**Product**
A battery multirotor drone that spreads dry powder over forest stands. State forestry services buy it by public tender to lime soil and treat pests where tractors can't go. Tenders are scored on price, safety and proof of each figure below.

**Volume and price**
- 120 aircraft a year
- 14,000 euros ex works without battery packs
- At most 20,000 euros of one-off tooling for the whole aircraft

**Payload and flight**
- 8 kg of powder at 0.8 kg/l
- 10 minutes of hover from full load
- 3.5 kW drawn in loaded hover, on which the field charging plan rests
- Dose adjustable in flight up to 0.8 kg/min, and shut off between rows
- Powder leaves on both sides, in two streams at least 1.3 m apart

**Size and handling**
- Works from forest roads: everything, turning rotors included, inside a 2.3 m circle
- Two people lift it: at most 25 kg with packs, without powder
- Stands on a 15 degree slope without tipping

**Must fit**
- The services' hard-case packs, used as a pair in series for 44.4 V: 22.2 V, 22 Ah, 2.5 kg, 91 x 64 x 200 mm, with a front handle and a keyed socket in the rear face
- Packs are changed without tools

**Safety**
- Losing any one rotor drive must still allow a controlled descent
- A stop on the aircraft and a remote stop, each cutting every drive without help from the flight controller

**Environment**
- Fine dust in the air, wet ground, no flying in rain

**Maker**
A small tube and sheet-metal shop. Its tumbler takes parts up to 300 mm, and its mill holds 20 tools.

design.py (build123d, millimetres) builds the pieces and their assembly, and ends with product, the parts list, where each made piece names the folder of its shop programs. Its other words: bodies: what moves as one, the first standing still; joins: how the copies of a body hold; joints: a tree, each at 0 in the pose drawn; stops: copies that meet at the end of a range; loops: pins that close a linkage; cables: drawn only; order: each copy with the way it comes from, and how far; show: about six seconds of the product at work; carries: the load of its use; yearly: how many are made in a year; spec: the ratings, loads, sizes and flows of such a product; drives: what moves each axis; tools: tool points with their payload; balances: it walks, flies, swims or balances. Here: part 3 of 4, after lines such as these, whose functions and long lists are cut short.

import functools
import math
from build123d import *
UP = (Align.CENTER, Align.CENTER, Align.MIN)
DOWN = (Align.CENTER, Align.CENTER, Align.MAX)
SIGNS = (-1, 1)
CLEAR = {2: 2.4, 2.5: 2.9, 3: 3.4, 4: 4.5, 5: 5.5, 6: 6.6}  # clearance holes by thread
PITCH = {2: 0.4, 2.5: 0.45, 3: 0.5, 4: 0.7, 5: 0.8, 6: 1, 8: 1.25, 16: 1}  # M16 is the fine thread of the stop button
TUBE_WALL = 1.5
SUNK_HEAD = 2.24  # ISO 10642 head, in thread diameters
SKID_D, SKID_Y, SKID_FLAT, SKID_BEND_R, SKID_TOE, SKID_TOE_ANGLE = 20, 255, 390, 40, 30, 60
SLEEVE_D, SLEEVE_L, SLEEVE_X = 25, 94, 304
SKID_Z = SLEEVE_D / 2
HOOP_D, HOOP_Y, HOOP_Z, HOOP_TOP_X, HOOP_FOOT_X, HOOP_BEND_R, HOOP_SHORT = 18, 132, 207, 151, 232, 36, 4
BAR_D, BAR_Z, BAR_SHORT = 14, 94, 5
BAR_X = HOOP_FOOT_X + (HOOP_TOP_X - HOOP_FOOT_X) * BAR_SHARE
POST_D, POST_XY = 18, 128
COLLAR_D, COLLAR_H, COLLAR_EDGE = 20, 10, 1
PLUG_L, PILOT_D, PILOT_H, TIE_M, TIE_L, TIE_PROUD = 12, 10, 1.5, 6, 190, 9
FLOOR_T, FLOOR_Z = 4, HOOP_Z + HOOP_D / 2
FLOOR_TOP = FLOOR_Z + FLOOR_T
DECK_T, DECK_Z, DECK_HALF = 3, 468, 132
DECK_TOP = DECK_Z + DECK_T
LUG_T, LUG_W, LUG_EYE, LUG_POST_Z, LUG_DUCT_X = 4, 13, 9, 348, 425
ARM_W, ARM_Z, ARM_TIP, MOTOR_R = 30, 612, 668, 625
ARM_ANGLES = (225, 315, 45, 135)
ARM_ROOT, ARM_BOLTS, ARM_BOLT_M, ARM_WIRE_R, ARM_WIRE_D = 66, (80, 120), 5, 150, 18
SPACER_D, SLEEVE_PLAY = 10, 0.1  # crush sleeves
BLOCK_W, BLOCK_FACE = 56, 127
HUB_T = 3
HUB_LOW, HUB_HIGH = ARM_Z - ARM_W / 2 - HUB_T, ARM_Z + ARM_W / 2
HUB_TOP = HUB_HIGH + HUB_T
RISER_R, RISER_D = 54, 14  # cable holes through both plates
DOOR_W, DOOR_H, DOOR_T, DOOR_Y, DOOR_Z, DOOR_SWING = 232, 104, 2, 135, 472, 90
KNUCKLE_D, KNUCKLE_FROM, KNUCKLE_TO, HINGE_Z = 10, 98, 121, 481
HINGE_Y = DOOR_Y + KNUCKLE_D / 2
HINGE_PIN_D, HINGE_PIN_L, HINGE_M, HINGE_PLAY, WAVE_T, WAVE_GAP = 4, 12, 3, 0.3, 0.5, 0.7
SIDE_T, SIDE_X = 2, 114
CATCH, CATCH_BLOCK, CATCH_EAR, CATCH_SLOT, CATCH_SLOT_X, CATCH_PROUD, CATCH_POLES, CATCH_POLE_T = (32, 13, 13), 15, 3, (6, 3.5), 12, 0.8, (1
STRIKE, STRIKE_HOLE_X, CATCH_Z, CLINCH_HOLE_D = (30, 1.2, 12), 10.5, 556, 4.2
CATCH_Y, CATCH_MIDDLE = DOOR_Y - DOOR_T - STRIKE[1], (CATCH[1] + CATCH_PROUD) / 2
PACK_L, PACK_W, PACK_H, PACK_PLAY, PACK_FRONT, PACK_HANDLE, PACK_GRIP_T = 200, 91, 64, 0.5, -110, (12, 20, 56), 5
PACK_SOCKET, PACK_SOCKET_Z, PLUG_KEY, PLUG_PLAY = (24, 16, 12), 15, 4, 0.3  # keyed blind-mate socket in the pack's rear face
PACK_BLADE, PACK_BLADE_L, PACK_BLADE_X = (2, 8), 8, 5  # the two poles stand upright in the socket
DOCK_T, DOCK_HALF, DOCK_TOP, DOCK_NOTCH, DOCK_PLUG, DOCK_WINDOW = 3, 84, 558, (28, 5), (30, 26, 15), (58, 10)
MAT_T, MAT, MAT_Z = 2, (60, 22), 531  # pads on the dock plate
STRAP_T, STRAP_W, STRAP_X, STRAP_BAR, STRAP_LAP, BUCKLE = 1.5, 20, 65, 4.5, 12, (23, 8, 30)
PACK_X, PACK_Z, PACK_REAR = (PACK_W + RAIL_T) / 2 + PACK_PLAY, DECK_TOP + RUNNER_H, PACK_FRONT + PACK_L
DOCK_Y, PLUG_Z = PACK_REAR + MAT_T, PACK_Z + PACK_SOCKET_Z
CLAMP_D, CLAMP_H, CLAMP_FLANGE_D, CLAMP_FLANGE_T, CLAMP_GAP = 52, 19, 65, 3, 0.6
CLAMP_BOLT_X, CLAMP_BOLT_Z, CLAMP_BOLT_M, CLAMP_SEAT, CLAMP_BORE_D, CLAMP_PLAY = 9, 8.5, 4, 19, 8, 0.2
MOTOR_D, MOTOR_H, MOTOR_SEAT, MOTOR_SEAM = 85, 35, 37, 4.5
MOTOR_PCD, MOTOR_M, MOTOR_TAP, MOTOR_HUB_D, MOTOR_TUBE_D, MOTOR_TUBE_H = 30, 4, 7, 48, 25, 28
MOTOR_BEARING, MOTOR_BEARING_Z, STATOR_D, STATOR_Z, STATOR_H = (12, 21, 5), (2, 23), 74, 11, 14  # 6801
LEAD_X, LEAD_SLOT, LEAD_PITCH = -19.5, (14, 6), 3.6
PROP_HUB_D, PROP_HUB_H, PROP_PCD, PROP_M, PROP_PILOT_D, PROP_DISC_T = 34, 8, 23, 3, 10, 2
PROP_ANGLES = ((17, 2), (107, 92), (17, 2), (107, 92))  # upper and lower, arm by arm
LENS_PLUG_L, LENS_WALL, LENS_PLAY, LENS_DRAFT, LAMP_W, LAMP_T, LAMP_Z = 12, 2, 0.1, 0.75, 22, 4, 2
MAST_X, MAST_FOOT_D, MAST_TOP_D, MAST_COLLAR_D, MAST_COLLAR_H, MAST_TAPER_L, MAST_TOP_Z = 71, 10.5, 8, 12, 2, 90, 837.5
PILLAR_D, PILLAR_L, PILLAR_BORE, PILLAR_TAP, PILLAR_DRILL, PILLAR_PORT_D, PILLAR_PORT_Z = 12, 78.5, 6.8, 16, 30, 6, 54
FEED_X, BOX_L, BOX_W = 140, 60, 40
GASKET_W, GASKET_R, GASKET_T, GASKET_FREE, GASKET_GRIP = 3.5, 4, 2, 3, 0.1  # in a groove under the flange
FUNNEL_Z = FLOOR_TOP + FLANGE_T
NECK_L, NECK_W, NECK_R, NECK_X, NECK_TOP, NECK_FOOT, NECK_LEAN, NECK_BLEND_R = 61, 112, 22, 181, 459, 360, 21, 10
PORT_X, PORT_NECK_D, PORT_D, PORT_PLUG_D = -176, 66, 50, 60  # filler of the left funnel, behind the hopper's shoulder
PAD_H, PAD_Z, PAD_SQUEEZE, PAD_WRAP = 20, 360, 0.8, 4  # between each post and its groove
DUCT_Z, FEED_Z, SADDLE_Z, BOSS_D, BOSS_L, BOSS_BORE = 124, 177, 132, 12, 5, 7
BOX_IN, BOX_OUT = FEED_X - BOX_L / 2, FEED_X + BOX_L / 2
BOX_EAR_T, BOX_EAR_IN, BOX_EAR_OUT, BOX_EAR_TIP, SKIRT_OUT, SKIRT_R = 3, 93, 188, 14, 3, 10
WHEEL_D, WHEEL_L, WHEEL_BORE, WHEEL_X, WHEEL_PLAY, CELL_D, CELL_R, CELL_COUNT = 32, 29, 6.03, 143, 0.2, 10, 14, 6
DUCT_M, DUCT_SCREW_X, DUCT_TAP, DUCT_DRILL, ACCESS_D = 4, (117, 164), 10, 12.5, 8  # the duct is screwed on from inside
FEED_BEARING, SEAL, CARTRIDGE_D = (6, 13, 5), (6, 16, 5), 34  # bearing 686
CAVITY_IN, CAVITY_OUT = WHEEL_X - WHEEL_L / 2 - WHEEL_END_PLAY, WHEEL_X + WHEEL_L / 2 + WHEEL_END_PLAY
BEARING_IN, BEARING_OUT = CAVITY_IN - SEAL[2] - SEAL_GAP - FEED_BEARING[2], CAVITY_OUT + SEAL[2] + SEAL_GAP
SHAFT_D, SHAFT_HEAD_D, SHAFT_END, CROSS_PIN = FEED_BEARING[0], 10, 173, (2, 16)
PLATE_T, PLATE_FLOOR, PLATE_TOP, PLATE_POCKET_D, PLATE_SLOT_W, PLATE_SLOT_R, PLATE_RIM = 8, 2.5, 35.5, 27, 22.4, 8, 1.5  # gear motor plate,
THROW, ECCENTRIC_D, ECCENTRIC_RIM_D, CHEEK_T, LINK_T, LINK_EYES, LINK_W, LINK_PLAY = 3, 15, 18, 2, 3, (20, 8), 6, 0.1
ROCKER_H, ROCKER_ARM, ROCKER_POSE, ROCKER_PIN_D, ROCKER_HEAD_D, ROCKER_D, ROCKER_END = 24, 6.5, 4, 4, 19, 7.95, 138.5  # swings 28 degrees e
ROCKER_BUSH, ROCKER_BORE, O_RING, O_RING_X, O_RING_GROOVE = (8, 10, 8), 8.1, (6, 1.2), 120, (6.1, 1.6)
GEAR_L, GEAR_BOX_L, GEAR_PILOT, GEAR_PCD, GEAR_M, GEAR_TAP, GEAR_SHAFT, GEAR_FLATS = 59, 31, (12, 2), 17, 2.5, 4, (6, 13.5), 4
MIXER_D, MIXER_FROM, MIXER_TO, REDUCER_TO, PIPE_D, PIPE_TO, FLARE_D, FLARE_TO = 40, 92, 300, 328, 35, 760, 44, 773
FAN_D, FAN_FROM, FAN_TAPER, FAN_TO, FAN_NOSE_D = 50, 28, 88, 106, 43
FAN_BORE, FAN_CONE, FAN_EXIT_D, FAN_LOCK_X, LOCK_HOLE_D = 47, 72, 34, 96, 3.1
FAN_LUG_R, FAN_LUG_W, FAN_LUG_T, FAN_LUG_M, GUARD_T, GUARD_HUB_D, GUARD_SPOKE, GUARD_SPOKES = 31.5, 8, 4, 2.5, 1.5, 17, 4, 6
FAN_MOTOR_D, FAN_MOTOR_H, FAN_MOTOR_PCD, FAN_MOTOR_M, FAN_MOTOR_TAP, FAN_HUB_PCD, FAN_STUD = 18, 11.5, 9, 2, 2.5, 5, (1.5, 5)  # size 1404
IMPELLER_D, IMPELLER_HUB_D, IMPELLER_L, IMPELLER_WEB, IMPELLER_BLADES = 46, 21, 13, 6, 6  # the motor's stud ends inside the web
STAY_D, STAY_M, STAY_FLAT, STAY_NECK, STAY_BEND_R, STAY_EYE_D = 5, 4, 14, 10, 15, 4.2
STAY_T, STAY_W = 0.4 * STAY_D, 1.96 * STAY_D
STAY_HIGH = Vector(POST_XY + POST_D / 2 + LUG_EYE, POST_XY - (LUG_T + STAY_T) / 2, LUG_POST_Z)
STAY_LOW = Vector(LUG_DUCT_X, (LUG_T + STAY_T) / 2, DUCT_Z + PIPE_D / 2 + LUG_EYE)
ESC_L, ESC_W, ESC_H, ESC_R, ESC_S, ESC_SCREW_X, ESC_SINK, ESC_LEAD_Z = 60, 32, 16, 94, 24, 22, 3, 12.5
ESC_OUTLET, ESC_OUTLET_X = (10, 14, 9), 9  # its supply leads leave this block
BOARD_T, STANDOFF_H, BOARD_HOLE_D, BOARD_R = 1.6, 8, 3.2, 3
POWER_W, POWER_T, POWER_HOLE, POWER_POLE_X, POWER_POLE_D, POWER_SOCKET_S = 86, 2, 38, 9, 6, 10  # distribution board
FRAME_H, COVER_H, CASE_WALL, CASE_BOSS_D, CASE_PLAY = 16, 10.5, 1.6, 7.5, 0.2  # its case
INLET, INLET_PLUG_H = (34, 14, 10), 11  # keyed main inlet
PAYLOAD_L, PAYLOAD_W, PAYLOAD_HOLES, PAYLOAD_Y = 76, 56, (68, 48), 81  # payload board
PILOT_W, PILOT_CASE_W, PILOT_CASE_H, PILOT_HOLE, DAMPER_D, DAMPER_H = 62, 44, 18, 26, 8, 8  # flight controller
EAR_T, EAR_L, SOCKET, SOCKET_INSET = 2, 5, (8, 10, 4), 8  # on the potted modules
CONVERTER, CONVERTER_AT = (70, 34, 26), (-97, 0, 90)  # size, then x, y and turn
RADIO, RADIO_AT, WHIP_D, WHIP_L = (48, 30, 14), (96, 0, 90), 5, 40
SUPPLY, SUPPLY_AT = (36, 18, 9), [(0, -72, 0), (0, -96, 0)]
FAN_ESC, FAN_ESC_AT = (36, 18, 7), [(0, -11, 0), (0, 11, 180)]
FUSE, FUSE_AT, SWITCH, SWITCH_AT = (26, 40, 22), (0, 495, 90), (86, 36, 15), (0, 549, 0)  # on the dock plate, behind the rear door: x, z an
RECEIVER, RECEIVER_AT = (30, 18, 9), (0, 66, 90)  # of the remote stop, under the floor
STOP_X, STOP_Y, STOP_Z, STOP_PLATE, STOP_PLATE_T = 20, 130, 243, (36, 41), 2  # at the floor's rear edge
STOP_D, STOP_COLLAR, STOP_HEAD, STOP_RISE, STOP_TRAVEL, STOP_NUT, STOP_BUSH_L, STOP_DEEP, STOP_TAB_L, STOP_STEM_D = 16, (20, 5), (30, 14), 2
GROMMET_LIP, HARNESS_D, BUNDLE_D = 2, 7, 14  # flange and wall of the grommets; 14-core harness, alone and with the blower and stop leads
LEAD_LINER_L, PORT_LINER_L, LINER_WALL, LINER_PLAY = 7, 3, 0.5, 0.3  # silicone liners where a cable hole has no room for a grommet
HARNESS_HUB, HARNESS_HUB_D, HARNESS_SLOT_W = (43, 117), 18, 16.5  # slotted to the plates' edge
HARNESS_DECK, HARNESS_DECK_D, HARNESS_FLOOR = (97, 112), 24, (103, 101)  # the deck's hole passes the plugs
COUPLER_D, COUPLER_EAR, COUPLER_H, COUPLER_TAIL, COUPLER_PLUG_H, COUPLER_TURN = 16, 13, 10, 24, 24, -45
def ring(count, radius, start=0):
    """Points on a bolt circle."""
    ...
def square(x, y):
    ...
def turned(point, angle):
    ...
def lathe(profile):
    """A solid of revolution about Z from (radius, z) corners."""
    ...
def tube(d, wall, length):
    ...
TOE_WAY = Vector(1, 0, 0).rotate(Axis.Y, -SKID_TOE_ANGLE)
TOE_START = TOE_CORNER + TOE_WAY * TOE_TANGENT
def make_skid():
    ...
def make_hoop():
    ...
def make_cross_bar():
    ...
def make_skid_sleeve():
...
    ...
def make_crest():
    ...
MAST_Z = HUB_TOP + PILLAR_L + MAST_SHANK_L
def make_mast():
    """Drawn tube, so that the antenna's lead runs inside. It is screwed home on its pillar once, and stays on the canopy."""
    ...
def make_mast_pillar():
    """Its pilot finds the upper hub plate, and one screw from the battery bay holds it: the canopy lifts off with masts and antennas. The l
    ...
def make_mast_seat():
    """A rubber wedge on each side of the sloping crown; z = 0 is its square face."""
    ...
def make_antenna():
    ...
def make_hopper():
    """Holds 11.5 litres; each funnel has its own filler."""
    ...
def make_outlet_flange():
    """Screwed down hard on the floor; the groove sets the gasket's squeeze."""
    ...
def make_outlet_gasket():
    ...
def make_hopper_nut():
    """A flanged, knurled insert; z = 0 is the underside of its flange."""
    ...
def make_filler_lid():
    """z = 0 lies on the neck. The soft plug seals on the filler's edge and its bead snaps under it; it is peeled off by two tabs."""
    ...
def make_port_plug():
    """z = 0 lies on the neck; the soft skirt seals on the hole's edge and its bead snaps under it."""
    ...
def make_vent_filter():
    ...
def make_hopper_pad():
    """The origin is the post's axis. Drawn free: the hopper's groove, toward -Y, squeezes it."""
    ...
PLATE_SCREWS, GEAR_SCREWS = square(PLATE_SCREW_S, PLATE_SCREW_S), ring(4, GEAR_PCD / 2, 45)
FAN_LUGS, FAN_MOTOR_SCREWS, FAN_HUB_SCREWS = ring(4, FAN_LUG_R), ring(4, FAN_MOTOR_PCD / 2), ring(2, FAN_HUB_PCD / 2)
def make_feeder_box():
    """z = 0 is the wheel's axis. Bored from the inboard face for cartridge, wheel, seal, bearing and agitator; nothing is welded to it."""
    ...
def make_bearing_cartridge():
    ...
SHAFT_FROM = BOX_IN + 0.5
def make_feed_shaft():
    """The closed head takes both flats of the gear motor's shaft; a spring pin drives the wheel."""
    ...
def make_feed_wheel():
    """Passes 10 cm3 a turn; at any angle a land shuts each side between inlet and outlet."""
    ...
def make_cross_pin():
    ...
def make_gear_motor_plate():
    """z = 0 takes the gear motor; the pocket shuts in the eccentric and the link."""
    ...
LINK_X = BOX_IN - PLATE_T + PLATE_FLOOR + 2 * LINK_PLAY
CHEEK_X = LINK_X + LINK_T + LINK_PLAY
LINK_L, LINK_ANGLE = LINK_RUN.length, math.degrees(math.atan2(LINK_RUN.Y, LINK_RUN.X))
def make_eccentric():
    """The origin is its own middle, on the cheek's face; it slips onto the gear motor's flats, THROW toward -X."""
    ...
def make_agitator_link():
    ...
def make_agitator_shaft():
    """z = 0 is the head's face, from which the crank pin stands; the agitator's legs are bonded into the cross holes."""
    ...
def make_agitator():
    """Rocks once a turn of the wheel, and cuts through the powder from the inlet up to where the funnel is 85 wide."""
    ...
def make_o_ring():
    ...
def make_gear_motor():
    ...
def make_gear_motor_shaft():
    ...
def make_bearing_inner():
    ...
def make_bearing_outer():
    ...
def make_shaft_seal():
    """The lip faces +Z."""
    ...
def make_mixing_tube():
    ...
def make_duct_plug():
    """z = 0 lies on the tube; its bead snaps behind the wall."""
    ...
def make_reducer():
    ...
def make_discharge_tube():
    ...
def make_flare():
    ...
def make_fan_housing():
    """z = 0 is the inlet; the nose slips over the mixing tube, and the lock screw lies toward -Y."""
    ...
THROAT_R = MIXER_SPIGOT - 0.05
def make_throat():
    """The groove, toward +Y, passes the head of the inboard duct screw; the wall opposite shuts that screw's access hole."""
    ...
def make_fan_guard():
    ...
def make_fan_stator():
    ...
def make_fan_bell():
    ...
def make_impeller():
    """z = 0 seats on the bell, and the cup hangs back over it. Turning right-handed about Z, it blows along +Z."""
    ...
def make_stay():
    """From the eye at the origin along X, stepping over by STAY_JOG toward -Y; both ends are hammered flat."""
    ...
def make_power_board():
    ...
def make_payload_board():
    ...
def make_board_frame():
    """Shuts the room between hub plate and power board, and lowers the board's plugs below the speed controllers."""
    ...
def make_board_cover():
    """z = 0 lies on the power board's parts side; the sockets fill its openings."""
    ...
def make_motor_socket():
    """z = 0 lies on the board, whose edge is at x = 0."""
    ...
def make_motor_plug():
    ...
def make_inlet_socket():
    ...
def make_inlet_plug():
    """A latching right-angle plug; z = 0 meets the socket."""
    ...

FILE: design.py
def make_speed_controller():
    """z = 0 is the mounting face, opposite the heat sink's fins; the phase sockets look along +X."""
    with BuildPart() as esc:
        with BuildSketch():
            RectangleRounded(ESC_L, ESC_W, 2)
        extrude(amount=ESC_H)
        with Locations([(0, y, ESC_H) for y in range(-12, 13, 6)]):
            Box(ESC_L - 14, 3, 2.5, align=DOWN, mode=Mode.SUBTRACT)  # fins
        with Locations((ESC_OUTLET_X, 0, ESC_H - 2.5)):
            Box(*ESC_OUTLET[:2], ESC_OUTLET[2] + 2.5, align=UP)
        with Locations((-ESC_SCREW_X, 0, ESC_H), (ESC_SCREW_X, 0, ESC_H)):
            CounterBoreHole(CLEAR[3] / 2, 6.5 / 2, ESC_SINK)
        with Locations([(ESC_L / 2, k * 5, ESC_LEAD_Z) for k in (-1, 0, 1)]):
            Cylinder(2.1, 4, rotation=(0, 90, 0), mode=Mode.SUBTRACT)
    return esc.part


def potted(size):
    """A potted unit with two ears."""
    length, width, height = size
    with BuildPart() as unit:
        with BuildSketch():
            RectangleRounded(length + 4 * EAR_L, 10, 3)
            with Locations([(s * (length / 2 + EAR_L), 0) for s in SIGNS]):
                Circle(CLEAR[3] / 2, mode=Mode.SUBTRACT)
        extrude(amount=EAR_T)
        with BuildSketch():
            RectangleRounded(length, width, 2)
        extrude(amount=height)
    return unit.part


def module(size):
    """A potted unit with a keyed socket on top at each end."""
    length, _, height = size
    with BuildPart() as unit:
        add(potted(size))
        with Locations([(s * (length / 2 - SOCKET_INSET), 0, height) for s in SIGNS]):
            Box(*SOCKET, align=DOWN, mode=Mode.SUBTRACT)
    return unit.part


def make_converter():
    return module(CONVERTER)


def make_main_fuse():
    return potted(FUSE)


def make_main_switch():
    return potted(SWITCH)


def make_dock_plug():
    """Its keyed nose passes the dock plate and enters the pack, whose blades its two spring contacts grip."""
    nose, reach = plug_section(-PLUG_PLAY), DOCK_T + MAT_T + PACK_SOCKET[2] - PACK_PLAY
    with BuildPart() as plug:
        add(potted(DOCK_PLUG))
        extrude(nose, -reach)
        chamfer(plug.edges().group_by(Axis.Z)[0], 1.5)
        with Locations([(s * PACK_BLADE_X, 0, -reach) for s in SIGNS]):
            Box(PACK_BLADE[0], PACK_BLADE[1] + 4 * PLUG_PLAY, PACK_BLADE_L + PLUG_PLAY, align=UP, mode=Mode.SUBTRACT)
    return plug.part


def make_supply():
    return module(SUPPLY)


def make_fan_controller():
    return module(FAN_ESC)


def with_whip(size):
    with BuildPart() as radio:
        add(module(size))
        Cylinder(WHIP_D / 2, size[2] + WHIP_L, align=UP)
        fillet(radio.edges().group_by(Axis.Z)[-1], 2)
    return radio.part


def make_radio():
    return with_whip(RADIO)


def make_stop_receiver():
    return with_whip(RECEIVER)


PILOT_SOCKET_R = 15


def make_flight_controller():
    with BuildPart() as pilot:
        with BuildSketch():
            RectangleRounded(PILOT_W, PILOT_W, 5)
            with Locations(square(PILOT_HOLE, PILOT_HOLE)):
                Circle(CLEAR[3] / 2, mode=Mode.SUBTRACT)
        extrude(amount=EAR_T)
        with BuildSketch():
            RectangleRounded(PILOT_CASE_W, PILOT_CASE_W, 4)
        extrude(amount=PILOT_CASE_H)
        with Locations((0, 0, PILOT_CASE_H)):
            with PolarLocations(PILOT_SOCKET_R, 4):
                Box(6, 22, SOCKET[2], align=DOWN, mode=Mode.SUBTRACT)  # rows of keyed sockets
            Box(14, 14, SOCKET[2], align=DOWN, mode=Mode.SUBTRACT)
    return pilot.part


def make_coupler_socket():
    with BuildPart() as socket:
        with BuildSketch():
            SlotCenterToCenter(2 * COUPLER_EAR, 9)
            Circle(COUPLER_D / 2 + 2)
            with Locations(ring(2, COUPLER_EAR)):
                Circle(CLEAR[3] / 2, mode=Mode.SUBTRACT)
        extrude(amount=EAR_T)
        with Locations((0, 0, COUPLER_H)):
            Cylinder(COUPLER_D / 2, COUPLER_H + COUPLER_TAIL, align=DOWN)
    return socket.part


def make_coupler_plug():
    r = COUPLER_D / 2
    return lathe([(r, -6), (r + 1.5, -6), (r + 1.5, 6), (r - 1, 8), (r - 2.5, COUPLER_PLUG_H), (0, COUPLER_PLUG_H), (0, 0), (r, 0)])


def make_stop_body():
    """z = 0 bears on the panel's face."""
    (collar_d, collar_h), r = STOP_COLLAR, STOP_D / 2
    with BuildPart() as body:
        Cylinder(collar_d / 2, collar_h, align=UP)
        fillet(body.edges().group_by(Axis.Z)[-1], 1.2)
        Cylinder(r, STOP_BUSH_L, align=DOWN)
        with Locations((0, 0, collar_h)):
            Hole(STOP_STEM_D / 2 + 0.15, STOP_TRAVEL + 1)
    return body.part


def make_stop_head():
    d, high = STOP_HEAD
    with BuildPart() as head:
        with Locations((0, 0, STOP_RISE)):
            Cylinder(d / 2, high, align=DOWN)
            fillet(head.edges().group_by(Axis.Z)[-1], high / 2)
            fillet(head.edges().group_by(Axis.Z)[0], 1.5)
            Cylinder(STOP_STEM_D / 2, STOP_RISE - STOP_COLLAR[1] + 1, align=DOWN)
    return head.part


def make_stop_contacts():
    """Two normally closed blocks on their coupling, which clips onto the body's end."""
    w = STOP_COLLAR[0]
    with BuildPart() as contacts:
        with Locations((0, 0, -STOP_BUSH_L)):
            Box(w, w, 6, align=DOWN)
            fillet(contacts.edges().filter_by(Axis.Z), 2)
            with GridLocations(8.8, 0, 2, 1):
                Box(8.5, 17.8, STOP_DEEP - STOP_BUSH_L, align=DOWN)
        with Locations([(x, y, -STOP_DEEP) for x, y in square(4.4, 6.66)]):
            Box(2.8, 0.5, STOP_TAB_L, align=DOWN)
    return contacts.part


def grommet(hole, panel, bore_d=None):
    r, lip = hole / 2, GROMMET_LIP
    out, bore = r + lip, bore_d / 2 if bore_d else r - lip
    return lathe([(bore, -lip), (out - 0.7, -lip), (out, 0.7 - lip), (out, 0), (r, 0), (r, panel), (out, panel), (out, panel + lip - 0.7), (out - 0.7, panel + lip), (bore, panel + lip)])

def make_lead_liner():
    """A flattened silicone tube round the phase leads, from the clamp's face into the arm."""
    length, width = (size - LINER_PLAY for size in LEAD_SLOT)
    with BuildPart() as liner:
        with BuildSketch():
            SlotOverall(length, width, rotation=90)
            SlotOverall(length - 2 * LINER_WALL, width - 2 * LINER_WALL, rotation=90, mode=Mode.SUBTRACT)
        extrude(amount=-LEAD_LINER_L)
    return liner.part


# ---------------------------------------------------------------- standard parts

KEY = {2: 1.5, 2.5: 2, 3: 2.5, 4: 3, 5: 4, 6: 5}


def socket_screw(profile, top, key, deep):
    with BuildPart() as screw:
        add(lathe(profile))
        with BuildSketch(Plane.XY.offset(top)):
            RegularPolygon(key / 2, 6, major_radius=False)
        extrude(amount=-deep, mode=Mode.SUBTRACT)
    return screw.part


def shank(d, length):
    return [(0, -length), (0.38 * d, -length), (d / 2, 0.12 * d - length)]


def cap_screw(d, length):
    r = {2: 3.8, 2.5: 4.5, 3: 5.5, 4: 7, 5: 8.5, 6: 10}[d] / 2
    return socket_screw([*shank(d, length), (d / 2, 0), (r, 0), (r, 0.9 * d), (r - 0.1 * d, d), (0, d)], d, KEY[d], 0.55 * d)


def button_screw(d, length):
    r, h = 0.95 * d, 0.55 * d
    return socket_screw([*shank(d, length), (d / 2, 0), (r, 0), (r, 0.15 * h), (0.91 * r, 0.4 * h), (0.42 * r, h), (0, h)], h, {2.5: 1.5, 3: 2, 4: 2.5, 5: 3}[d], 0.6 * h)


def sunk_screw(d, length):
    r = SUNK_HEAD * d / 2
    return socket_screw([*shank(d, length), (d / 2, d / 2 - r), (r, 0), (0, 0)], 0, {2.5: 1.5, 3: 2, 4: 2.5}[d], 0.4 * d)


def set_screw(d, length):
    return socket_screw([*shank(d, length), (d / 2, 0), (0, 0)], 0, d / 2, 0.5 * d)


def threaded_rod(d, length):
    return lathe([*shank(d, length), (d / 2, 0), (0, 0)])


def shoulder_screw():
    r = HINGE_PIN_D / 2
    return socket_screw([*shank(HINGE_M, HINGE_PIN_L + 7), (HINGE_M / 2, -HINGE_PIN_L), (r, -HINGE_PIN_L), (r, 0), (3.5, 0), (3.5, 2.7), (3.2, 3), (0, 3)], 3, 2, 1.6)


def nut(d, flats, high, collar=0):
    with BuildPart() as part:
        with BuildSketch():
            RegularPolygon(flats / 2, 6, major_radius=False)
        extrude(amount=high)
        if collar:
            Cylinder(0.45 * flats, collar, align=UP)  # holds the nylon ring
        Hole(d / 2)
    return part.part


def clinch_nut():
    return lathe([(3 / 2, -0.9), (CLINCH_HOLE_D / 2, -0.9), (CLINCH_HOLE_D / 2, 0), (6.3 / 2, 0), (6.3 / 2, 1.5), (3 / 2, 1.5)])


def cable_tie(bundle):
    with BuildPart() as tie:
        with BuildSketch():
            Circle(bundle / 2 + 1)
            with Locations((-bundle / 2 - 2.25, 0)):
                Rectangle(4.5, 4.5)
            Circle(bundle / 2, mode=Mode.SUBTRACT)
        extrude(amount=2.5)
    return tie.part


STUD_L, STANDOFF_TAP, DAMPER_TAP = 4, 6, 4


def stud_post(sides):
    """A standoff or a damper: an M3 stud below and a tapped hole on top."""
    with BuildPart() as part:
        with BuildSketch():
            RegularPolygon(5.5 / 2, sides, major_radius=False) if sides else Circle(DAMPER_D / 2)
        extrude(amount=STANDOFF_H)
        Cylinder(3 / 2, STUD_L, align=DOWN)
        with Locations((0, 0, STANDOFF_H)):
            Hole(3 / 2, STANDOFF_TAP if sides else DAMPER_TAP)
    return part.part


# ---------------------------------------------------------------- places

def facing(origin, z, x=None):
    return Location(Plane(origin, x_dir=x, z_dir=z))


FLIP = Rot(180, 0, 0)
ARMS = [Location((0, 0, ARM_Z), (0, 0, a)) for a in ARM_ANGLES]
CLAMPS = [arm * Pos(MOTOR_R, 0, 0) * side for arm in ARMS for side in (Location(), FLIP)]
MOTORS = [clamp * Pos(0, 0, CLAMP_H) for clamp in CLAMPS]
BELLS = [Location((*turned((MOTOR_R, 0), a), ARM_Z), (0, 0, spin)) * side * Pos(0, 0, CLAMP_H)
         for a, spins in zip(ARM_ANGLES, PROP_ANGLES) for spin, side in zip(spins, (Location(), FLIP))]
PROPS = [bell * Pos(0, 0, MOTOR_SEAT + PROP_HUB_H / 2) for bell in BELLS]
DISCS = [bell * Pos(0, 0, MOTOR_SEAT + PROP_HUB_H) for bell in BELLS]
TIPS = [arm * facing((ARM_TIP, 0, 0), (1, 0, 0), (0, 0, 1)) for arm in ARMS]
BRACES = [arm * side * Location(BRACE_ROOT, (0, 0, -BRACE_ANGLE)) for arm in ARMS for side in (Location(), FLIP)]
SIDES = [Rot(0, 0, a) for a in SIDE_ANGLES]
HALVES = [Location(), Rot(0, 0, 180)]  # right and left duct; front and rear door, skid and hoop
CATCHES = [half * facing((SIDE_T / 2 - SIDE_X, -CATCH_Y, CATCH_Z), (1, 0, 0), (0, 0, -1)) for half in HALVES]
CORNERS = square(POST_XY, POST_XY)
POWER_Z = HUB_LOW - FRAME_H
POWER_SIDE = Location((0, 0, POWER_Z - POWER_T), (0, 0, 45)) * FLIP  # the power board's parts face down
MOTOR_PLUGS = [POWER_SIDE * Rot(0, 0, a) * Pos(POWER_W / 2, s * POWER_SOCKET_S, 0) for a in range(0, 360, 90) for s in SIGNS]
STOP = facing((STOP_X, STOP_Y, STOP_Z), (0, 1, 0), (-1, 0, 0))
LOCK_L = 5


def gusset_places(z, up, way):
    """Corner by corner, running from the post along "x" or "y"."""
    alongs = [Vector(-x, 0, 0).normalized() if way == "x" else Vector(0, -y, 0).normalized() for x, y in CORNERS]
    return [facing(Vector(x, y, z) + along * POST_D / 2, along.cross(Vector(0, 0, up)), along) for (x, y), along in zip(CORNERS, alongs)]


GUSSET_ROWS = [(FLOOR_TOP, 1, "x"), (FLOOR_TOP, 1, "y"), (DECK_Z, -1, "x"), (DECK_Z, -1, "y"), (DECK_TOP, 1, "y"), (HUB_LOW, -1, "y")]


def on_duct(x, z=DUCT_Z):
    """Right and left: Z points outboard and Y up."""
    return [half * facing((x, 0, z), (1, 0, 0), (0, 1, 0)) for half in HALVES]


def on_wheel(x):
    return on_duct(x, FEED_Z)


def on_rocker(x):
    return [place * Location((0, ROCKER_H, 0), (0, 0, ROCKER_POSE)) for place in on_wheel(x)]


def stay_place(half, side):
    along = Vector(STAY_LOW.X - STAY_HIGH.X, 0, STAY_LOW.Z - STAY_HIGH.Z).normalized()
    return half * facing((STAY_HIGH.X, side * STAY_HIGH.Y, STAY_HIGH.Z), along.cross(Vector(0, side, 0)), along)


def on_hub(at):
    return Location((at[0], at[1], HUB_TOP), (0, 0, at[2]))


def on_dock(at, high=0):
    return facing((at[0], DOCK_Y + DOCK_T + high, at[1]), (0, 1, 0), (-1, 0, 0)) * Rot(0, 0, at[2])


def under_floor(at):
    return Location((at[0], at[1], FLOOR_Z), (0, 0, at[2])) * FLIP


if __name__ == "__main__":
    skid, hoop, cross_bar, skid_sleeve, skid_cap = make_skid(), make_hoop(), make_cross_bar(), make_skid_sleeve(), make_skid_cap()
    floor, stop_plate, post, post_end, gusset, gusset_foot, stay_lug = make_floor(), make_stop_plate(), make_post(), make_post_end(), make_gusset(), make_gusset_foot(), make_stay_lug()
    deck, bay_post, bay_side, door, door_knuckle, post_knuckle = make_deck(), make_bay_post(), make_bay_side(), make_door(), make_door_knuckle(), make_post_knuckle()
    pack_runner, pack_guide, dock_plate, dock_plug = make_pack_runner(), make_pack_guide(), make_dock_plate(), make_dock_plug()
    battery_mat, battery, strap, hopper_pad, hopper_nut, port_plug = make_battery_mat(), make_battery(), make_strap(), make_hopper_pad(), make_hopper_nut(), make_port_plug()
    arm, brace, brace_block, lower_hub_plate, upper_hub_plate = make_arm(), make_brace(), make_brace_block(), make_lower_hub_plate(), make_upper_hub_plate()
    motor_clamp, motor_base, motor_stator, motor_bearing, motor_bell = make_motor_clamp(), make_motor_base(), make_motor_stator(), make_motor_bearing(), make_motor_bell()
    upper_propeller, lower_propeller, propeller_disc, lamp_cap, lamp = make_upper_propeller(), make_lower_propeller(), make_propeller_disc(), make_lamp_cap(), make_lamp()
    canopy, crest, mast, mast_pillar, mast_seat, antenna = make_canopy(), make_crest(), make_mast(), make_mast_pillar(), make_mast_seat(), make_antenna()
    hopper, outlet_flange, outlet_gasket, filler_lid, vent_filter = make_hopper(), make_outlet_flange(), make_outlet_gasket(), make_filler_lid(), make_vent_filter()
    feeder_box, bearing_cartridge, feed_shaft, feed_wheel, cross_pin = make_feeder_box(), make_bearing_cartridge(), make_feed_shaft(), make_feed_wheel(), make_cross_pin()
    gear_motor_plate, gear_motor, gear_motor_shaft = make_gear_motor_plate(), make_gear_motor(), make_gear_motor_shaft()
    bearing_inner, bearing_outer, shaft_seal = make_bearing_inner(), make_bearing_outer(), make_shaft_seal()
    eccentric, agitator_link, agitator_shaft, agitator = make_eccentric(), make_agitator_link(), make_agitator_shaft(), make_agitator()
    agitator_bush, o_ring, duct_plug = tube(ROCKER_BUSH[1], (ROCKER_BUSH[1] - ROCKER_BUSH[0]) / 2, ROCKER_BUSH[2]), make_o_ring(), make_duct_plug()
    mixing_tube, reducer, discharge_tube, flare, stay = make_mixing_tube(), make_reducer(), make_discharge_tube(), make_flare(), make_stay()
    fan_housing, throat, fan_guard, fan_stator, fan_bell, impeller = make_fan_housing(), make_throat(), make_fan_guard(), make_fan_stator(), make_fan_bell(), make_impeller()
    power_board, payload_board, speed_controller, flight_controller = make_power_board(), make_payload_board(), make_speed_controller(), make_flight_controller()
    converter, supply, radio, fan_controller, main_fuse = make_converter(), make_supply(), make_radio(), make_fan_controller(), make_main_fuse()
    board_frame, board_cover, motor_socket, motor_plug = make_board_frame(), make_board_cover(), make_motor_socket(), make_motor_plug()
    inlet_socket, inlet_plug, main_switch, stop_receiver = make_inlet_socket(), make_inlet_plug(), make_main_switch(), make_stop_receiver()
    stop_body, stop_head, stop_contacts, stop_nut = make_stop_body(), make_stop_head(), make_stop_contacts(), tube(STOP_NUT[0], (STOP_NUT[0] - STOP_D) / 2, STOP_NUT[1])
    coupler_socket, coupler_plug, standoff, damper = make_coupler_socket(), make_coupler_plug(), stud_post(6), stud_post(0)
    arm_grommet, riser_grommet = grommet(ARM_WIRE_D, HUB_T + TUBE_WALL), grommet(RISER_D, HUB_T)
    harness_grommet, deck_grommet = grommet(HARNESS_HUB_D, HUB_T), grommet(HARNESS_DECK_D, DECK_T, BUNDLE_D)
    lead_liner, port_liner = make_lead_liner(), tube(PILLAR_PORT_D - SLEEVE_PLAY, LINER_WALL, PORT_LINER_L)
    arm_spacer, tie_spacer, clamp_spacer = tube(SPACER_D, 2.35, ARM_W), tube(SPACER_D, 1.8, ARM_W), make_clamp_sleeve()
    tie_rod, tie_nut = threaded_rod(TIE_M, TIE_L), nut(TIE_M, 10, 5.2, 7)
    hub_bolt, hub_nut, clamp_bolt, motor_screw = button_screw(ARM_BOLT_M, 45), nut(ARM_BOLT_M, 8, 4.7, 6.2), cap_screw(CLAMP_BOLT_M, 40), sunk_screw(MOTOR_M, 10)
    m3x16, m3x8, m3x6, m3x5, case_screw = button_screw(3, 16), button_screw(3, 8), button_screw(3, 6), button_screw(3, 5), cap_screw(3, 35)
    gear_screw, guard_screw, fan_screw, hub_screw, lock_screw = sunk_screw(GEAR_M, 6), button_screw(FAN_LUG_M, 5), cap_screw(FAN_MOTOR_M, 4), cap_screw(FAN_MOTOR_M, 8), set_screw(3, LOCK_L)
    stay_bolt, eye_bolt, stay_nut, duct_screw = button_screw(STAY_M, 12), button_screw(STAY_M, 16), nut(STAY_M, 7, 3.2, 5), button_screw(DUCT_M, 10)
    door_catch, catch_strike, catch_nut, harness_tie = make_door_catch(), make_catch_strike(), clinch_nut(), cable_tie(BUNDLE_D)
    hinge_pin, wave_washer = shoulder_screw(), tube(9, 2.35, WAVE_T)
    assembly = Compound(children=[
        Pos(0, 0, FLOOR_Z) * floor,  # Floor-1
        *[half * Pos(0, -SKID_Y, SKID_Z) * skid for half in HALVES],  # Skid
        *[half * facing((0, -SKID_Y, SKID_Z), (0, SKID_Z - HOOP_Z, SKID_Y - HOOP_Y), (1, 0, 0)) * hoop for half in HALVES],  # Hoop
        *[half * facing((BAR_X, 0, BAR_Z), (0, 1, 0), (1, 0, 0)) * cross_bar for half in HALVES],  # Cross bar
        *[half * facing((s * (SLEEVE_X - SLEEVE_L / 2), -SKID_Y, SKID_Z), (s, 0, 0)) * skid_sleeve for half in HALVES for s in SIGNS],  # Skid sleeve
        *[half * facing((s * TOE_START.X, -SKID_Y, SKID_Z + TOE_START.Z), (s * TOE_WAY.X, 0, TOE_WAY.Z)) * skid_cap for half in HALVES for s in SIGNS],  # Skid cap
        STOP * stop_plate,  # Stop plate-1
        *[Pos(x, y, FLOOR_TOP + COLLAR_H) * post for x, y in CORNERS],  # Post
        *[Pos(x, y, z) * side * post_end for z, side in ((FLOOR_TOP, Location()), (DECK_Z, FLIP)) for x, y in CORNERS],  # Post end
        *[place * gusset for row in GUSSET_ROWS for place in gusset_places(*row)],  # Gusset
        *[Location((math.copysign(FOOT_X, x), y, HUB_LOW), (0, 0, 180 * (x < 0))) * gusset_foot for x, y in FOOT_POINTS],  # Gusset foot
        *[facing((x + math.copysign(POST_D / 2, x), y, LUG_POST_Z), (0, 1, 0), (x, 0, 0)) * stay_lug for x, y in CORNERS],  # Stay lug
        *[half * facing((LUG_DUCT_X, 0, DUCT_Z + PIPE_D / 2), (0, 1, 0), (0, 0, 1)) * stay_lug for half in HALVES],  # Stay lug
        Pos(0, 0, DECK_Z) * deck,  # Deck-1
        *[Pos(x, y, DECK_TOP) * bay_post for x, y in CORNERS],  # Bay post
        *[half * facing((SIDE_X, 0, DOOR_Z), (1, 0, 0), (0, 1, 0)) * bay_side for half in HALVES],  # Bay side
        *[half * facing((0, DOOR_T - DOOR_Y, DOOR_Z), (0, -1, 0), (1, 0, 0)) * door for half in HALVES],  # Door
        *[half * facing((s * KNUCKLE_TO, -HINGE_Y, HINGE_Z), (s, 0, 0)) * door_knuckle for half in HALVES for s in SIGNS],  # Door knuckle
        *[half * facing((s * (KNUCKLE_TO + WAVE_GAP), -HINGE_Y, HINGE_Z), (s, 0, 0), (0, 1, 0)) * post_knuckle for half in HALVES for s in SIGNS],  # Post knuckle
        *[half * facing((s * KNUCKLE_TO, -HINGE_Y, HINGE_Z), (s, 0, 0)) * wave_washer for half in HALVES for s in SIGNS],  # Wave washer
        *[half * facing((s * (KNUCKLE_TO + HINGE_PIN_L), -HINGE_Y, HINGE_Z), (s, 0, 0)) * hinge_pin for half in HALVES for s in SIGNS],  # Hinge pin
        *[place * door_catch for place in CATCHES],  # Door catch
        *[place * catch_strike for place in CATCHES],  # Catch strike
        *[place * Pos(s * CATCH_SLOT_X, CATCH_MIDDLE, CATCH_EAR) * m3x8 for place in CATCHES for s in SIGNS],  # Catch screw
        *[place * Pos(s * CATCH_SLOT_X, CATCH_MIDDLE, -SIDE_T) * FLIP * catch_nut for place in CATCHES for s in SIGNS],  # Catch nut
        *[facing((x, 0, DECK_TOP), (1, 0, 0), (0, 1, 0)) * pack_runner for x in RUNNER_X],  # Pack runner
        *[facing((x, 0, DECK_TOP), (1, 0, 0), (0, 1, 0)) * pack_guide for x in GUIDE_X],  # Pack guide
        facing((0, DOCK_Y + DOCK_T, 0), (0, -1, 0), (1, 0, 0)) * dock_plate,  # Dock plate-1
        *[on_dock(at) * dock_plug for at in DOCK_PLUG_AT],  # Dock plug
        *[facing((s * PACK_X, DOCK_Y, MAT_Z), (0, -1, 0), (1, 0, 0)) * battery_mat for s in SIGNS],  # Battery mat
        *[Pos(s * PACK_X, PACK_FRONT, PACK_Z) * battery for s in SIGNS],  # Battery
        *[Pos(s * STRAP_X, 0, 0) * strap for s in SIGNS],  # Battery strap
        *[Location((x, y, PAD_Z), (0, 0, 180 * (y < 0))) * hopper_pad for x, y in CORNERS],  # Hopper pad
        *[place * arm for place in ARMS],  # Arm
        *[place * brace for place in BRACES],  # Brace
        *[side * facing((BLOCK_FACE, 0, ARM_Z), (1, 0, 0), (0, 1, 0)) * brace_block for side in SIDES],  # Brace block
        Pos(0, 0, HUB_LOW) * lower_hub_plate,  # Lower hub plate-1
        Pos(0, 0, HUB_HIGH) * upper_hub_plate,  # Upper hub plate-1
        *[Pos(x, y, HUB_LOW + HUB_T) * arm_spacer for x, y in ARM_BOLT_POINTS + PILLAR_POINTS + FOOT_POINTS],  # Hub sleeve
        *[Pos(x, y, HUB_LOW + HUB_T) * tie_spacer for x, y in CORNERS],  # Tie sleeve
        *[Pos(x, y, HUB_LOW) * FLIP * hub_bolt for x, y in ARM_BOLT_POINTS + BLOCK_BOLT_POINTS],  # Hub bolt
        *[Pos(x, y, HUB_TOP) * hub_bolt for x, y in FOOT_POINTS],  # Hub bolt
        *[Pos(x, y, HUB_LOW) * FLIP * hub_bolt for x, y in PILLAR_POINTS],  # Canopy screw
        *[Pos(x, y, HUB_TOP) * hub_nut for x, y in ARM_BOLT_POINTS + BLOCK_BOLT_POINTS],  # Hub nut
        *[Pos(x, y, HUB_TOP + TIE_PROUD) * tie_rod for x, y in CORNERS],  # Tie rod
        *[Pos(x, y, HUB_TOP) * tie_nut for x, y in CORNERS],  # Tie nut
        *[place * motor_clamp for place in CLAMPS],  # Motor clamp
        *[place * Location((s * CLAMP_BOLT_X, ARM_W / 2, CLAMP_BOLT_Z), (90, 0, 0)) * clamp_spacer for place in CLAMPS for s in SIGNS],  # Clamp sleeve
        *[place * Location((s * CLAMP_BOLT_X, -CLAMP_SEAT, CLAMP_BOLT_Z), (90, 0, 0)) * clamp_bolt for place in CLAMPS for s in SIGNS],  # Clamp bolt
        *[place * Pos(x, y, ARM_W / 2) * FLIP * motor_screw for place in CLAMPS for x, y in MOTOR_SCREWS],  # Motor screw
        *[place * motor_base for place in MOTORS],  # Motor base
        *[place * motor_stator for place in MOTORS],  # Motor stator
        *[place * Pos(0, 0, z) * motor_bearing for place in MOTORS for z in MOTOR_BEARING_Z],  # Motor bearing
        *[place * motor_bell for place in BELLS],  # Motor bell
        *[place * upper_propeller for place in PROPS[::2]],  # Upper propeller
        *[place * FLIP * lower_propeller for place in PROPS[1::2]],  # Lower propeller
        *[place * propeller_disc for place in DISCS],  # Propeller disc
        *[place * Pos(x, y, PROP_DISC_T) * m3x16 for place in DISCS for x, y in PROP_SCREWS],  # Propeller screw
        *[place * lamp_cap for place in TIPS[:2]],  # Front lamp cap
        *[place * lamp_cap for place in TIPS[2:]],  # Rear lamp cap
        *[place * Pos(0, 0, LAMP_Z) * lamp for place in TIPS],  # Lamp
        Location() * canopy,  # Canopy-1
        Location() * crest,  # Crest-1
        *[half * Pos(MAST_X, 0, MAST_Z) * mast for half in HALVES],  # Mast
        *[half * place * mast_seat for half in HALVES for place in (Pos(MAST_X, 0, MAST_Z) * FLIP, Location((MAST_X, 0, HUB_TOP + PILLAR_L), (0, 0, 180)))],  # Mast seat
        *[half * Pos(MAST_X, 0, HUB_TOP) * mast_pillar for half in HALVES],  # Mast pillar
        *[half * Pos(MAST_X, 0, MAST_TOP_Z) * antenna for half in HALVES],  # Antenna
        Location() * hopper,  # Hopper-1
        *[half * Pos(FEED_X, 0, FLOOR_TOP) * outlet_flange for half in HALVES],  # Outlet flange
        *[half * Pos(FEED_X, 0, FLOOR_TOP + GASKET_T - GASKET_FREE) * outlet_gasket for half in HALVES],  # Outlet gasket
        *[Pos(x, y, FUNNEL_Z) * hopper_nut for x, y in HOPPER_SCREWS],  # Hopper nut
        *[Pos(x, y, FLOOR_Z) * FLIP * motor_screw for x, y in HOPPER_SCREWS],  # Hopper screw
        Pos(PORT_X, 0, NECK_TOP) * port_plug,  # Port plug-1
        Pos(NECK_X, 0, NECK_TOP) * filler_lid,  # Filler lid-1
        Pos(NECK_X, 0, NECK_TOP) * vent_filter,  # Vent filter-1
        *[half * Pos(0, 0, FEED_Z) * feeder_box for half in HALVES],  # Feeder box
        *[Pos(x, y, FLOOR_Z - BOX_EAR_T) * FLIP * m3x6 for x, y in BOX_SCREWS],  # Box screw
        *[place * bearing_cartridge for place in on_wheel(BOX_IN)],  # Bearing cartridge
        *[place * feed_shaft for place in on_wheel(SHAFT_FROM)],  # Feed shaft
        *[place * feed_wheel for place in on_wheel(WHEEL_X)],  # Feed wheel
        *[place * facing((-CROSS_PIN[1] / 2, 0, 0), (1, 0, 0)) * cross_pin for place in on_wheel(WHEEL_X)],  # Cross pin
        *[place * bearing_inner for x in (BEARING_IN, BEARING_OUT) for place in on_wheel(x)],  # Bearing inner ring
        *[place * bearing_outer for x in (BEARING_IN, BEARING_OUT) for place in on_wheel(x)],  # Bearing outer ring
        *[place * side * shaft_seal for x, side in ((CAVITY_IN - SEAL[2], Location()), (CAVITY_OUT + SEAL[2], FLIP)) for place in on_wheel(x)],  # Shaft seal
        *[place * gear_motor_plate for place in on_wheel(BOX_IN - PLATE_T)],  # Gear motor plate
        *[place * gear_motor for place in on_wheel(BOX_IN - PLATE_T)],  # Gear motor
        *[place * gear_motor_shaft for place in on_wheel(BOX_IN - PLATE_T)],  # Gear motor shaft
        *[place * Pos(x, y, PLATE_FLOOR) * gear_screw for place in on_wheel(BOX_IN - PLATE_T) for x, y in GEAR_SCREWS],  # Gear motor screw
        *[place * Pos(x, y, 0) * FLIP * m3x16 for place in on_wheel(BOX_IN - PLATE_T) for x, y in PLATE_SCREWS],  # Plate screw
        *[place * Pos(THROW, 0, 0) * eccentric for place in on_wheel(CHEEK_X)],  # Eccentric
        *[place * Location((THROW, 0, 0), (0, 0, LINK_ANGLE)) * agitator_link for place in on_wheel(LINK_X)],  # Agitator link
        *[place * agitator_shaft for place in on_rocker(CHEEK_X)],  # Agitator shaft
        *[place * agitator for place in on_rocker(CHEEK_X)],  # Agitator
        *[place * agitator_bush for place in on_rocker(BOX_IN)],  # Agitator bush
        *[place * o_ring for place in on_rocker(O_RING_X)],  # Agitator seal
        *[half * Pos(0, 0, DUCT_Z) * mixing_tube for half in HALVES],  # Mixing tube
        *[half * Pos(x, 0, DUCT_Z + MIXER_D / 2 - TUBE_WALL) * FLIP * duct_screw for half in HALVES for x in DUCT_SCREW_X],  # Duct screw

        *[half * Pos(DUCT_SCREW_X[1], 0, DUCT_Z - MIXER_D / 2) * FLIP * duct_plug for half in HALVES],  # Duct plug
        *[place * reducer for place in on_duct(MIXER_TO)],  # Reducer
        *[place * discharge_tube for place in on_duct(REDUCER_TO)],  # Discharge tube
        *[place * flare for place in on_duct(PIPE_TO)],  # Flare
        *[place * throat for place in on_duct(MIXER_FROM)],  # Throat
        *[place * fan_housing for place in on_duct(FAN_FROM)],  # Fan housing
        *[half * Pos(FAN_LOCK_X, 0, DUCT_Z - THROAT_R - LOCK_L) * FLIP * lock_screw for half in HALVES],  # Lock screw
        *[place * fan_guard for place in on_duct(FAN_FROM)],  # Fan guard
        *[place * Pos(x, y, -GUARD_T) * FLIP * guard_screw for place in on_duct(FAN_FROM) for x, y in FAN_LUGS],  # Guard screw
        *[place * fan_stator for place in on_duct(FAN_FROM)],  # Fan stator
        *[place * fan_bell for place in on_duct(FAN_FROM)],  # Fan bell
        *[place * Pos(x, y, -GUARD_T) * FLIP * fan_screw for place in on_duct(FAN_FROM) for x, y in FAN_MOTOR_SCREWS],  # Fan motor screw
        *[place * impeller for place in on_duct(FAN_FROM + FAN_MOTOR_H)],  # Impeller
        *[place * Pos(x, y, IMPELLER_WEB) * hub_screw for place in on_duct(FAN_FROM + FAN_MOTOR_H) for x, y in FAN_HUB_SCREWS],  # Impeller screw
        *[stay_place(half, s) * stay for half in HALVES for s in SIGNS],  # Stay
        *[half * facing((STAY_HIGH.X, s * (POST_XY + LUG_T / 2), STAY_HIGH.Z), (0, s, 0)) * stay_bolt for half in HALVES for s in SIGNS],  # Stay bolt
        *[half * facing((STAY_HIGH.X, s * (STAY_HIGH.Y - STAY_T / 2), STAY_HIGH.Z), (0, -s, 0)) * stay_nut for half in HALVES for s in SIGNS],  # Stay nut
        *[facing((s * STAY_LOW.X, -LUG_T / 2 - STAY_T, STAY_LOW.Z), (0, -1, 0)) * eye_bolt for s in (1, -1)],  # Duct bolt
        *[facing((s * STAY_LOW.X, LUG_T / 2 + STAY_T, STAY_LOW.Z), (0, 1, 0)) * stay_nut for s in (1, -1)],  # Stay nut
        *[place * Pos(ESC_R, s * ESC_S, HUB_LOW - ARM_Z) * FLIP * speed_controller for place in ARMS for s in (1, -1)],  # Speed controller
        *[Pos(x, y, HUB_LOW - ESC_H + ESC_SINK) * FLIP * m3x16 for x, y in ESC_SCREWS],  # Controller screw
        POWER_SIDE * Pos(0, 0, -POWER_T) * power_board,  # Power board-1
        POWER_SIDE * Pos(0, 0, -POWER_T - FRAME_H) * board_frame,  # Board frame-1
        POWER_SIDE * board_cover,  # Board cover-1
        *[POWER_SIDE * Pos(x, y, COVER_H) * case_screw for x, y in square(POWER_HOLE, POWER_HOLE)],  # Case screw
        *[place * motor_socket for place in MOTOR_PLUGS],  # Motor socket
        *[place * motor_plug for place in MOTOR_PLUGS],  # Motor plug
        POWER_SIDE * Rot(0, 0, 45) * inlet_socket,  # Inlet socket-1
        POWER_SIDE * Location((0, 0, INLET[2]), (0, 0, 45)) * inlet_plug,  # Inlet plug-1
        Pos(0, PAYLOAD_Y, HUB_TOP + STANDOFF_H) * payload_board,  # Payload board-1
        *[Pos(x, y, HUB_TOP) * standoff for x, y in PAYLOAD_POSTS],  # Standoff
        *[Pos(x, y, HUB_TOP + STANDOFF_H + BOARD_T) * m3x6 for x, y in PAYLOAD_POSTS],  # Board screw
        *[Pos(x, y, HUB_TOP) * damper for x, y in DAMPER_POINTS],  # Damper
        Location((0, 0, HUB_TOP + DAMPER_H), (0, 0, 45)) * flight_controller,  # Flight controller-1
        on_hub(CONVERTER_AT) * converter,  # Converter-1
        on_hub(RADIO_AT) * radio,  # Radio-1
        *[on_hub(at) * supply for at in SUPPLY_AT],  # Supply
        *[under_floor(at) * fan_controller for at in FAN_ESC_AT],  # Fan controller
        *[Pos(x, y, HUB_TOP + DAMPER_H + EAR_T) * m3x5 for x, y in DAMPER_POINTS],  # Unit screw
        *[Pos(x, y, HUB_TOP + EAR_T) * m3x5 for x, y in MODULE_SCREWS],  # Unit screw
        *[Pos(x, y, FLOOR_Z - EAR_T) * FLIP * m3x5 for x, y in UNDER_FLOOR_SCREWS],  # Unit screw
        *[Pos(x, y, FLOOR_TOP + EAR_T) * m3x5 for x, y in COUPLER_SCREWS],  # Unit screw
        *[on_dock((x, z, 0), EAR_T) * m3x5 for x, z in DOCK_TAPS],  # Unit screw
        on_dock(FUSE_AT) * main_fuse,  # Main fuse-1
        on_dock(SWITCH_AT) * main_switch,  # Main switch-1
        under_floor(RECEIVER_AT) * stop_receiver,  # Stop receiver-1
        Location((*HARNESS_FLOOR, FLOOR_TOP), (0, 0, COUPLER_TURN)) * coupler_socket,  # Payload socket-1
        Pos(*HARNESS_FLOOR, FLOOR_TOP + COUPLER_H) * coupler_plug,  # Payload plug-1
        STOP * stop_body,  # Stop button-1
        STOP * stop_head,  # Stop button head-1
        STOP * stop_contacts,  # Stop button contacts-1
        STOP * Pos(0, 0, -STOP_PLATE_T - STOP_NUT[1]) * stop_nut,  # Stop button nut-1
        *[place * Pos(ARM_WIRE_R, 0, HUB_LOW - ARM_Z) * arm_grommet for place in ARMS],  # Arm grommet
        *[Pos(x, y, z) * riser_grommet for z in (HUB_LOW, HUB_HIGH) for x, y in ring(4, RISER_R, 45)],  # Riser grommet
        Pos(0, 0, HUB_LOW) * riser_grommet,  # Riser grommet-9
        *[Pos(*HARNESS_HUB, z) * harness_grommet for z in (HUB_LOW, HUB_HIGH)],  # Harness grommet
        Pos(*HARNESS_DECK, DECK_Z) * deck_grommet,  # Deck grommet-1
        *[Location((*at, z + GROMMET_LIP), (0, 0, turn)) * harness_tie for at, z, turn in ((HARNESS_HUB, HUB_TOP, 180), (HARNESS_DECK, DECK_TOP, 0))],  # Cable tie
        *[place * Pos(LEAD_X, 0, 0) * lead_liner for place in MOTORS],  # Lead liner
        *[half * facing((MAST_X - PILLAR_D / 2, 0, HUB_TOP + PILLAR_PORT_Z), (1, 0, 0)) * port_liner for half in HALVES],  # Port liner
    ])


# ---------------------------------------------------------------- product

def copies(name, *numbers):
    """copies("Post", 4) is all four; copies("Post", 2, 3) runs from the second to the third."""
    first, last = numbers if len(numbers) == 2 else (1, numbers[0])
    return [f"{name}-{k}" for k in range(first, last + 1)]


def made(name, material, finish, **more):
    return {name: {"folder": name.lower().replace(" ", "_"), "material": material, "finish": finish, **more}}


def bought(name, sold_as, **more):
    return {name: {"bought": sold_as, **more}}


def tapped(d, points, start, end):
    return [{"male": False, "d": d, "pitch": PITCH[d], "from": [x, y, start], "to": [x, y, end]} for x, y in points]


def stud(d, start, end):
    return [{"male": True, "d": d, "pitch": PITCH[d], "from": [0, 0, start], "to": [0, 0, end]}]


BAR, SHEET, EPDM = "aluminium 6061-T6", "aluminium 5052-H32", "rubber EPDM"
GREY, BRIGHT, BLACK, PALE = "#aaa8a3 paint", "polished aluminium", "#26272a plastic", "#c6d3d8 plastic"
LIFT_MOTOR = "brushless outrunner motor 7420, 100 KV, 12S, 44.4 V 1200 W, 85 x 35"
FAN_MOTOR = "brushless outrunner motor 1404, 3800 KV, 12 V 150 W"
GEAR_MOTOR = "precision planetary gear motor 22 x 59, 12 V, 60 rpm, 1 N m, 6 mm shaft with two flats, Hall encoder"
DOOR_CATCH = "magnetic door catch with fixed poles, 32 long, 30 N, and its steel strike"
COUPLER = "sealed circular connector 16 mm, 14 ways of 3 A, flange socket and plug"
MOTOR_PLUG = "keyed power connector XT60, 30 A and 60 A peak, board socket and plug"
INLET_PLUG = "keyed and latching two-pole power connector, 150 A and 300 A peak, board socket and right-angle plug"
STOP_BUTTON = "emergency stop button 16 mm, 30 mm head, twist release, 2 NC"
STANDOFF_THREADS, DAMPER_THREADS = (stud(3, 0, -STUD_L) + tapped(3, [(0, 0)], STANDOFF_H, STANDOFF_H - deep) for deep in (STANDOFF_TAP, DAMPER_TAP))
STAINLESS = {"material": "stainless steel 304", "finish": "stainless steel"}

PIECES = {}
